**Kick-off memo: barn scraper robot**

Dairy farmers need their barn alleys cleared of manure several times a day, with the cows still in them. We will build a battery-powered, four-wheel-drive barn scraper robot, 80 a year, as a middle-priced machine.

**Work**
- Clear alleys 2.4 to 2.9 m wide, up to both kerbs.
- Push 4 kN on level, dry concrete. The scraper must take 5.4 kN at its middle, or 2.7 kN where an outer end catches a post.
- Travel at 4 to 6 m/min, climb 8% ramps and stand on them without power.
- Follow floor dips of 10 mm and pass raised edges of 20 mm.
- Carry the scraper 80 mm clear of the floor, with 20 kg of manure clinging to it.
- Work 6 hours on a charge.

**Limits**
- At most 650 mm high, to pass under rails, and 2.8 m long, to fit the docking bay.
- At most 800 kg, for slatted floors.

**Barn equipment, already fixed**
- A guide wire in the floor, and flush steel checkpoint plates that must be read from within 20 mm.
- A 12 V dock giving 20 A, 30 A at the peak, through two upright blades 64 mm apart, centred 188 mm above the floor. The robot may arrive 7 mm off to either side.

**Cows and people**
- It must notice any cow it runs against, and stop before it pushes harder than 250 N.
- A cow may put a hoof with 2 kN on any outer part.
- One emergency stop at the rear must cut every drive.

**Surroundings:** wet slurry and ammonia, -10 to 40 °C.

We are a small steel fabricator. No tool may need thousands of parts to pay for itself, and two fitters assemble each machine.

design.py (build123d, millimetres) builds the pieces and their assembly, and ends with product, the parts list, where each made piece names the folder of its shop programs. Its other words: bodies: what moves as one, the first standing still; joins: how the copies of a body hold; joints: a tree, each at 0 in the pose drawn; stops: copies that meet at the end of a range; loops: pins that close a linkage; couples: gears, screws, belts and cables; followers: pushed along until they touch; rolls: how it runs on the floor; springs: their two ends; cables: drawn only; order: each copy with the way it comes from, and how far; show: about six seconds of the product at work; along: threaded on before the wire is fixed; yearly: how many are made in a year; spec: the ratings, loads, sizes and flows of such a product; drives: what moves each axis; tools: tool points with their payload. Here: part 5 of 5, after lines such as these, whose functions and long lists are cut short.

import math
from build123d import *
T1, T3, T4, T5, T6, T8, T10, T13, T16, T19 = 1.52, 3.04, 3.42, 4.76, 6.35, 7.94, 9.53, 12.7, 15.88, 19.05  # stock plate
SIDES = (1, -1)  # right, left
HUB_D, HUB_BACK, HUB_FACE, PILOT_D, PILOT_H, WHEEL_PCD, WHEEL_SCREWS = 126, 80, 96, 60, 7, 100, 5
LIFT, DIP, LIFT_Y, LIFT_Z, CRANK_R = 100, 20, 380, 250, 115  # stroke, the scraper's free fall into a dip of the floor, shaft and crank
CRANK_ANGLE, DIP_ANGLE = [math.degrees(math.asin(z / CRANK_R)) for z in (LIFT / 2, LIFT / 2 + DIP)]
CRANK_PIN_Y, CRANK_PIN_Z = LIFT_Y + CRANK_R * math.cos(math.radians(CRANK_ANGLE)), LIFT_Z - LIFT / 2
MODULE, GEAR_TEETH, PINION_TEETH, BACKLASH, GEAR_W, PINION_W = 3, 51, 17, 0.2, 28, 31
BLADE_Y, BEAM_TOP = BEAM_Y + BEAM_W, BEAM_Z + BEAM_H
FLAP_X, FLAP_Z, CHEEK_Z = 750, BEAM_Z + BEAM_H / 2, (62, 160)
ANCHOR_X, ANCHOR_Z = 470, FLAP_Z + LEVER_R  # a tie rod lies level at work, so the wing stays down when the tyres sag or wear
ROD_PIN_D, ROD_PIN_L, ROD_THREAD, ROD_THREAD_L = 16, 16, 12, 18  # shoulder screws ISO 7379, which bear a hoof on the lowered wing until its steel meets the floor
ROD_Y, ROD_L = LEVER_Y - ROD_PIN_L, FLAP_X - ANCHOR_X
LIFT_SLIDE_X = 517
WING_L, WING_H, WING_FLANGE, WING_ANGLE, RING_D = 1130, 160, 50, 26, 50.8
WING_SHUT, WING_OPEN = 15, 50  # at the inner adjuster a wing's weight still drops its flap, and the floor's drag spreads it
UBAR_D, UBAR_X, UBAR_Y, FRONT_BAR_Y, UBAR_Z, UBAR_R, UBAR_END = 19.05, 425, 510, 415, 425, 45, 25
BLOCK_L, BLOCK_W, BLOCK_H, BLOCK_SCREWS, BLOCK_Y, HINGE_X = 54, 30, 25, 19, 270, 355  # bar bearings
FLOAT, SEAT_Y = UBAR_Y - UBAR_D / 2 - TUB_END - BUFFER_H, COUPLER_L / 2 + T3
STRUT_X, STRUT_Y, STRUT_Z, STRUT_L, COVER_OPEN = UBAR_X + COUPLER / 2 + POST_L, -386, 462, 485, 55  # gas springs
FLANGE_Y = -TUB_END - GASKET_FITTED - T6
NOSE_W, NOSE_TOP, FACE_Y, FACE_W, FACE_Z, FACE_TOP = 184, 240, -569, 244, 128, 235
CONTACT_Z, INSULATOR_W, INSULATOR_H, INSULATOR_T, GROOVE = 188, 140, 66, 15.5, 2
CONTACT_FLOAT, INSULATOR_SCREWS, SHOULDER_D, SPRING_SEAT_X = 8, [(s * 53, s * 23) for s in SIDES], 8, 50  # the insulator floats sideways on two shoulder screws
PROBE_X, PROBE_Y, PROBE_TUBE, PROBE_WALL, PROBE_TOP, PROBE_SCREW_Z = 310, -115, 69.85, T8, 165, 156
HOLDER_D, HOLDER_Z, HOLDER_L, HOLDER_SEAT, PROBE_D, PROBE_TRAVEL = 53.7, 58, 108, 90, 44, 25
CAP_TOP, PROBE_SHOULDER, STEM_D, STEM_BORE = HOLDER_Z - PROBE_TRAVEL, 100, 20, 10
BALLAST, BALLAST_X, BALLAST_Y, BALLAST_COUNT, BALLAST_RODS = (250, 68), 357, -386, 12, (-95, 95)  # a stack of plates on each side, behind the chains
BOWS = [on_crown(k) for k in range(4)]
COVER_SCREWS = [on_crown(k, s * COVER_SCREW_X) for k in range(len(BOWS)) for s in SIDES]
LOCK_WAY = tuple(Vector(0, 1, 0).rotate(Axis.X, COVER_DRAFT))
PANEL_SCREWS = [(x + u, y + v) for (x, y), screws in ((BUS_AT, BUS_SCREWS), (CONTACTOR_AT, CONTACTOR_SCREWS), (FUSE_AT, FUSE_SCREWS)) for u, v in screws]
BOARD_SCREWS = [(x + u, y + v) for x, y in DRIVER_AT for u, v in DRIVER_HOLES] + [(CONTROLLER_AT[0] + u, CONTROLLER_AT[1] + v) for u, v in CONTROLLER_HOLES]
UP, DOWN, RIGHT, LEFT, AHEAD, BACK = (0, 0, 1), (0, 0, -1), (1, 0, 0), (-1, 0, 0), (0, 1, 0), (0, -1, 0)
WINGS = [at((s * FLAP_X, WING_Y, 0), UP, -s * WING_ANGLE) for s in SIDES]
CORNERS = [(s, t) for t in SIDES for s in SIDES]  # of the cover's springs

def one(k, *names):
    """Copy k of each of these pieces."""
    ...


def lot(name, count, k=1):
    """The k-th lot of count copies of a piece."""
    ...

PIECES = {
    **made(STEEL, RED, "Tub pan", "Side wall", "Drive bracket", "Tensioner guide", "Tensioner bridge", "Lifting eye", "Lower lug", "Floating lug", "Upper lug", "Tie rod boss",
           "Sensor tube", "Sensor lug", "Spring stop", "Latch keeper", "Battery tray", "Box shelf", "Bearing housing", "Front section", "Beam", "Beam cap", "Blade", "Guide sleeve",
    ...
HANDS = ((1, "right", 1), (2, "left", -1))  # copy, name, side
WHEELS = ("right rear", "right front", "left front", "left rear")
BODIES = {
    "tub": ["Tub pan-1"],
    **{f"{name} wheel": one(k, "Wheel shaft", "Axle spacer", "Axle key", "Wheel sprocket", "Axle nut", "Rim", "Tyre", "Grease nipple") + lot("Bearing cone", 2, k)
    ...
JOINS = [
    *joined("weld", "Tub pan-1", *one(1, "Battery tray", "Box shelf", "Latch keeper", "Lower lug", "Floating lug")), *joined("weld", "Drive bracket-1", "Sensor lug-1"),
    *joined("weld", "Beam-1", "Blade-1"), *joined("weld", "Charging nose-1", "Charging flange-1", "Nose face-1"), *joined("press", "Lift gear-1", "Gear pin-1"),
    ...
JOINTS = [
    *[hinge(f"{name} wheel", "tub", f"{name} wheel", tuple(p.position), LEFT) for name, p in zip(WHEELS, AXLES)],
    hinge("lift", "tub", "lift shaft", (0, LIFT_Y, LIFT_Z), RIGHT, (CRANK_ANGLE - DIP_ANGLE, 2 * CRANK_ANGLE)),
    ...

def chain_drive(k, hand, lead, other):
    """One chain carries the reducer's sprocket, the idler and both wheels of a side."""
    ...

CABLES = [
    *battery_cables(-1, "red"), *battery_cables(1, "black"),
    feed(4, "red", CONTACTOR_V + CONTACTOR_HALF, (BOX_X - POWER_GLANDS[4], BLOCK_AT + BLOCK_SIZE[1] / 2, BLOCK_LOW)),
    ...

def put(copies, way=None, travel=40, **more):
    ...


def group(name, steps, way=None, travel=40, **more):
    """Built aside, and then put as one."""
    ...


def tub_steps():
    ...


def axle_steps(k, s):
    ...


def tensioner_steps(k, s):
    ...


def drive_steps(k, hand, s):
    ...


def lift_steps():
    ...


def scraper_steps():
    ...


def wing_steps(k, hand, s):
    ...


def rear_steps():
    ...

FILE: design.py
def electric_steps():
    probes = [step for k, hand, s in HANDS for step in (
        *group(f"{hand} checkpoint unit", [put(f"Sensor slide-{k}"), put(f"Checkpoint sensor-{k}", DOWN, 70), put(f"Wear cap-{k}", DOWN), put(f"Sensor spring-{k}", UP, 80),
                                           put(f"Sensor holder-{k}", UP, 120), put(f"Slide circlip-{k}", UP, 8)], DOWN, 130),
        put(f"Holder set screw-{k}", path=[[0, -s * 20, 0], [s * 30, 0, 0], [0, 0, 300]]))]
    panel = [put("Board panel-1"), put(lot("Standoff", len(BOARD_SCREWS)), DOWN), put(one(1, "Bus block", "Contactor", "Control fuse"), UP),
             put(lot("Panel screw", len(PANEL_SCREWS)), UP, 70)]
    box = [put("Electronics box-1"), *group("panel", panel, UP, 100), put(lot("Power gland", 5) + lot("Signal gland", 2), BACK),
           put(lot("Power gland nut", 5) + lot("Signal gland nut", 2), AHEAD, 15)]
    return [*probes, *[step for k, _, s in HANDS for step in (put(lot("Harness clip", 2, k), (-s, 0, 0), 20), put(lot("Clip screw", 2, k), path=[[-s * 45, 0, 0], [0, 0, 120]]))],
            *group("box", box, UP, 130), put(lot("Box screw", 4) + lot("Box foot screw", 4), UP, 90), put(lot("Driver board", 3) + ["Controller board-1"], UP, 90),
            put(lot("Board screw", len(BOARD_SCREWS)), UP, 90), put("Box lid-1", UP), put(lot("Box lid screw", 4), UP),
            put(one(1, "Fuse holder", "Minus block"), UP), put(lot("Block screw", 4), UP),
            put(lot("Ballast rod", 4), UP, 400), put(lot("Ballast locknut", 4), DOWN),
            *[put(one(k, "Ballast plate") + one(k + BALLAST_COUNT, "Ballast plate"), UP, 300) for k in range(1, BALLAST_COUNT + 1)],
            put(lot("Ballast washer", 4), UP), put(lot("Ballast nut", 4), UP),
            put(lot("Battery rod", 2), UP, 400), put(lot("Battery", 2), UP, 440), put("Battery clamp-1", UP, 100), put(lot("Battery washer", 2), UP), put(lot("Battery nut", 2), UP),
            put(lot("Battery lug", 4), UP), put(lot("Pole screw", 4), UP), put(lot("Pole boot", 2), UP)]


def cover_steps():
    couplers = [step for k, hand, s in HANDS for step in group(f"{hand} coupler", [put(f"Bar coupler-{k}"), put(f"Strut post-{k}", (s, 0, 0))], BACK, 70)]
    carrier = [put("Front bar-1"), put(lot("Centring spring", 2), BACK, 260), put(lot("Spring seat", 2), BACK, 60), *couplers, put(lot("Spring seat", 2, 2), BACK),
               put(lot("Centring spring", 2, 2), BACK), put("U bar-1", BACK, 260), put(lot("Coupler set screw", 4) + lot("Bar pin", 2), UP)]
    rails = [group(f"{hand} rail", [put(f"{hand.title()} rail-1"), put(lot("Rail nut", 4, k), UP), put(f"Strut ear-{k}", (s, 0, 0))], *way)
             for (k, hand, s), way in zip(HANDS, ((), (DOWN,)))]
    cover = [*rails[0], put(lot("Cover bow", len(BOWS)), UP), *rails[1],
             put(lot("Bar bearing", 4, 3), DOWN), put(lot("Saddle washer", 4), DOWN), put(lot("Saddle screw", 4), DOWN, 60),
             *[put(copies, (way * s, 0, 0)) for k, _, s in HANDS
               for copies, way in ((one(k, "Gas spring tube", "Gas spring rod"), 1), (f"Gas spring screw-{k}", 1), (f"Gas spring nut-{k}", -1))],
             put("Cover-1", UP, 200),
             *[put(f"{name}-{k}", tuple(p.z_axis.direction * way), 50) for name, way in (("Cover spacer", 1), ("Cover washer", 1), ("Cover screw", 1), ("Cover nut", -1))
               for k, p in enumerate(COVER_SCREWS, 1)],
             put(one(1, "Lock body", "Lock plug"), LOCK_WAY), put("Lock nut-1", [-v for v in LOCK_WAY])]
    return [put("Buffer-1", AHEAD, 20), put("Buffer-2", BACK), put("Cover sensor-1", LEFT), put("Cover sensor nut-1", LEFT, 60), put(lot("Bar bearing", 4), UP),
            *group("carrier", carrier, UP, 100), put("Lid sensor-1", RIGHT), put("Lid sensor nut-1", RIGHT, 60),
            put(lot("Bar bearing", 4, 2), UP), put(lot("Bearing plate", 4), UP), put(lot("Bar bearing screw", 8), UP, 70), *group("cover", cover, UP, 220),
            put(lot("Bar bearing", 2, 7), DOWN, 420), put(lot("Bearing plate", 2, 3), DOWN, 420), put(lot("Hinge screw", 4), DOWN, 420), put("Lock tongue-1", DOWN, 80),
            *[put(f"Gas spring screw-{k + 2}", path=[[s * 45, 0, 0], [0, 0, -430]]) for k, _, s in HANDS]]


WHEEL_SIDES = tuple(enumerate((1, 1, -1, -1), 1))
ORDER = [*tub_steps(), *[step for k, _, s in HANDS for step in tensioner_steps(k, s)], *[step for k, s in WHEEL_SIDES for step in axle_steps(k, s)],
         *[step for hand in HANDS for step in drive_steps(*hand)], *lift_steps(), *rear_steps(), *scraper_steps(),
         *[step for hand in HANDS for step in wing_steps(*hand)],
         *[step for k, s in WHEEL_SIDES for step in (put(one(k, "Rim", "Tyre"), (s, 0, 0), 100), put(lot("Wheel bolt", WHEEL_SCREWS, k), (s, 0, 0)))], *electric_steps(),
         *cover_steps()]

product = {
    "name": "Four-wheel-drive barn scraper robot",
    "yearly": 80,
    "pieces": PIECES,
    "bodies": BODIES,
    "joins": JOINS,
    "joints": JOINTS,
    "couples": [*chain_drive(1, "right", 1, 2), *chain_drive(2, "left", 4, 3),
                {"follows": "lift pinion", "drive": "lift", "ratio": -GEAR_TEETH / PINION_TEETH, "between": one(1, "Lift pinion", "Lift gear")}],
    # only weight keeps the lift slides on their pins and the levers' pins on the tie rods' screws; a bump in the floor lifts them off
    "loops": [{"between": ["scraper", "lift shaft"], "type": "slot", "at": [LIFT_SLIDE_X + T13 / 2, CRANK_PIN_Y, CRANK_PIN_Z], "axis": list(RIGHT), "along": list(AHEAD)},
              *[{"between": [f"{hand} tie rod", f"{hand} flap"], "at": [s * FLAP_X, ROD_Y + ROD_PIN_L / 2, ANCHOR_Z], "axis": list(AHEAD)} for _, hand, s in HANDS],
              *[{"between": [f"{hand} gas spring rod", "cover carrier"], "at": [s * (STRUT_X + 6), 0, UBAR_Z], "axis": list(RIGHT)} for _, hand, s in HANDS]],
    "followers": [{"joint": f"spring seat {k}", "between": one(k, "Spring seat", "Spring stop"), "toward": -1} for k in range(1, 5)],

    "stops": [{"joint": "cover", "at": 0, "between": ["Bar bearing-9", "Front bar-1"]}, {"joint": "scraper", "at": -DIP, "between": one(1, "Guide sleeve", "Lower lug")},
              {"joint": "cover float", "at": -FLOAT, "between": ["Front bar-1", "Buffer-1"]}, {"joint": "cover float", "at": FLOAT, "between": ["U bar-1", "Buffer-2"]},
              *[{"joint": "charging contacts", "at": s * CONTACT_FLOAT, "between": one(1, "Insulator", "Insulator screw")} for s in SIDES],
              *[stop for k, hand, _ in HANDS for stop in ({"joint": f"{hand} wing", "at": WING_SHUT - WING_ANGLE, "between": [f"Wing stop-{k}", f"Adjuster-{2 * k - 1}"]},
                                                          {"joint": f"{hand} wing", "at": WING_OPEN - WING_ANGLE, "between": [f"Wing stop-{k}", f"Adjuster-{2 * k}"]},
                                                          {"joint": f"{hand} checkpoint slide", "at": 0, "between": one(k, "Slide circlip", "Sensor holder")},
                                                          {"joint": f"{hand} checkpoint slide", "at": PROBE_TRAVEL, "between": one(k, "Wear cap", "Sensor holder")})]],
    "springs": [*[{"copy": f"Centring spring-{k}", "from": [f"spring seat {k}", [s * UBAR_X, t * SEAT_Y, UBAR_Z]], "to": ["tub", [s * UBAR_X, t * (BLOCK_Y - BLOCK_W / 2), UBAR_Z]]}
                  for k, (s, t) in enumerate(CORNERS, 1)],
                *[{"copy": f"Contact spring-{k}", "from": ["charging contacts", [s * SPRING_SEAT_X, FLANGE_Y - INSULATOR_T / 2, CONTACT_Z]],
                   "to": ["tub", [s * (NOSE_W / 2 - T6), FLANGE_Y - INSULATOR_T / 2, CONTACT_Z]]} for k, _, s in HANDS],
                *[{"copy": f"Sensor spring-{k}", "from": [f"{hand} checkpoint slide", [s * PROBE_X, s * PROBE_Y, PROBE_SHOULDER]],
                   "to": ["tub", [s * PROBE_X, s * PROBE_Y, HOLDER_Z + HOLDER_SEAT]]} for k, hand, s in HANDS]],
    "rolls": {"along": list(AHEAD), "wheels": [[f"{name} wheel", f"Tyre-{k}"] for k, name in enumerate(WHEELS, 1)]},
    "drives": [*[{"joint": f"{hand} rear wheel", "by": one(k, "Reducer", "Reducer shaft"), "rated": 455, "peak": 560, "speed": 22.5, "brake": True}
                 for k, hand, _ in HANDS],  # for both wheels of a side
               {"joint": "lift", "by": one(1, "Lift motor", "Lift motor shaft"), "rated": 340, "peak": 400, "speed": 19.5, "brake": True}],
    "tools": [{"on": "Blade-1", "at": [0, BLADE_Y + T6, FLAP_Z], "payload_kg": 20}],  # manure that clings to the lifted blade
    "cables": CABLES,
    "order": ORDER,
    "show": [{"move": {"roll": 500, "right wing": 20, "left wing": 20}, "seconds": 1.5},
             {"move": {"right wing": 0, "left wing": 0, "roll": 800}, "seconds": 0.9},
             {"move": {"cover float": 1 - FLOAT}, "seconds": 0.3},
             {"move": {"lift": 2 * CRANK_ANGLE, "cover float": 0, "right wing": WING_SHUT - WING_ANGLE, "left wing": WING_SHUT - WING_ANGLE}, "seconds": 1.1},
             {"move": {"roll": -300}, "seconds": 1.4},
             {"move": {"lift": 0}, "seconds": 0.8},
             {"move": {"roll": 0, "right wing": 0, "left wing": 0}, "seconds": 0.8}],
    "spec": {"grams": 735000,
             "volts": 12, "watts": 400, "run_hours": 6, "use": "vehicle, wet", "celsius": [-10, 40],  # an unheated barn
             "loads": [{"on": "Blade-1", "newtons": 5400, "way": list(BACK), "at": [0, BLADE_Y + T6, FLAP_Z]},
                       {"on": "Wear ring-1", "newtons": 2700, "way": list(BACK), "at": list((WINGS[0] * Pos(RING_D / 2, WING_L, FLAP_Z)).position)}]}}  # both tips catch
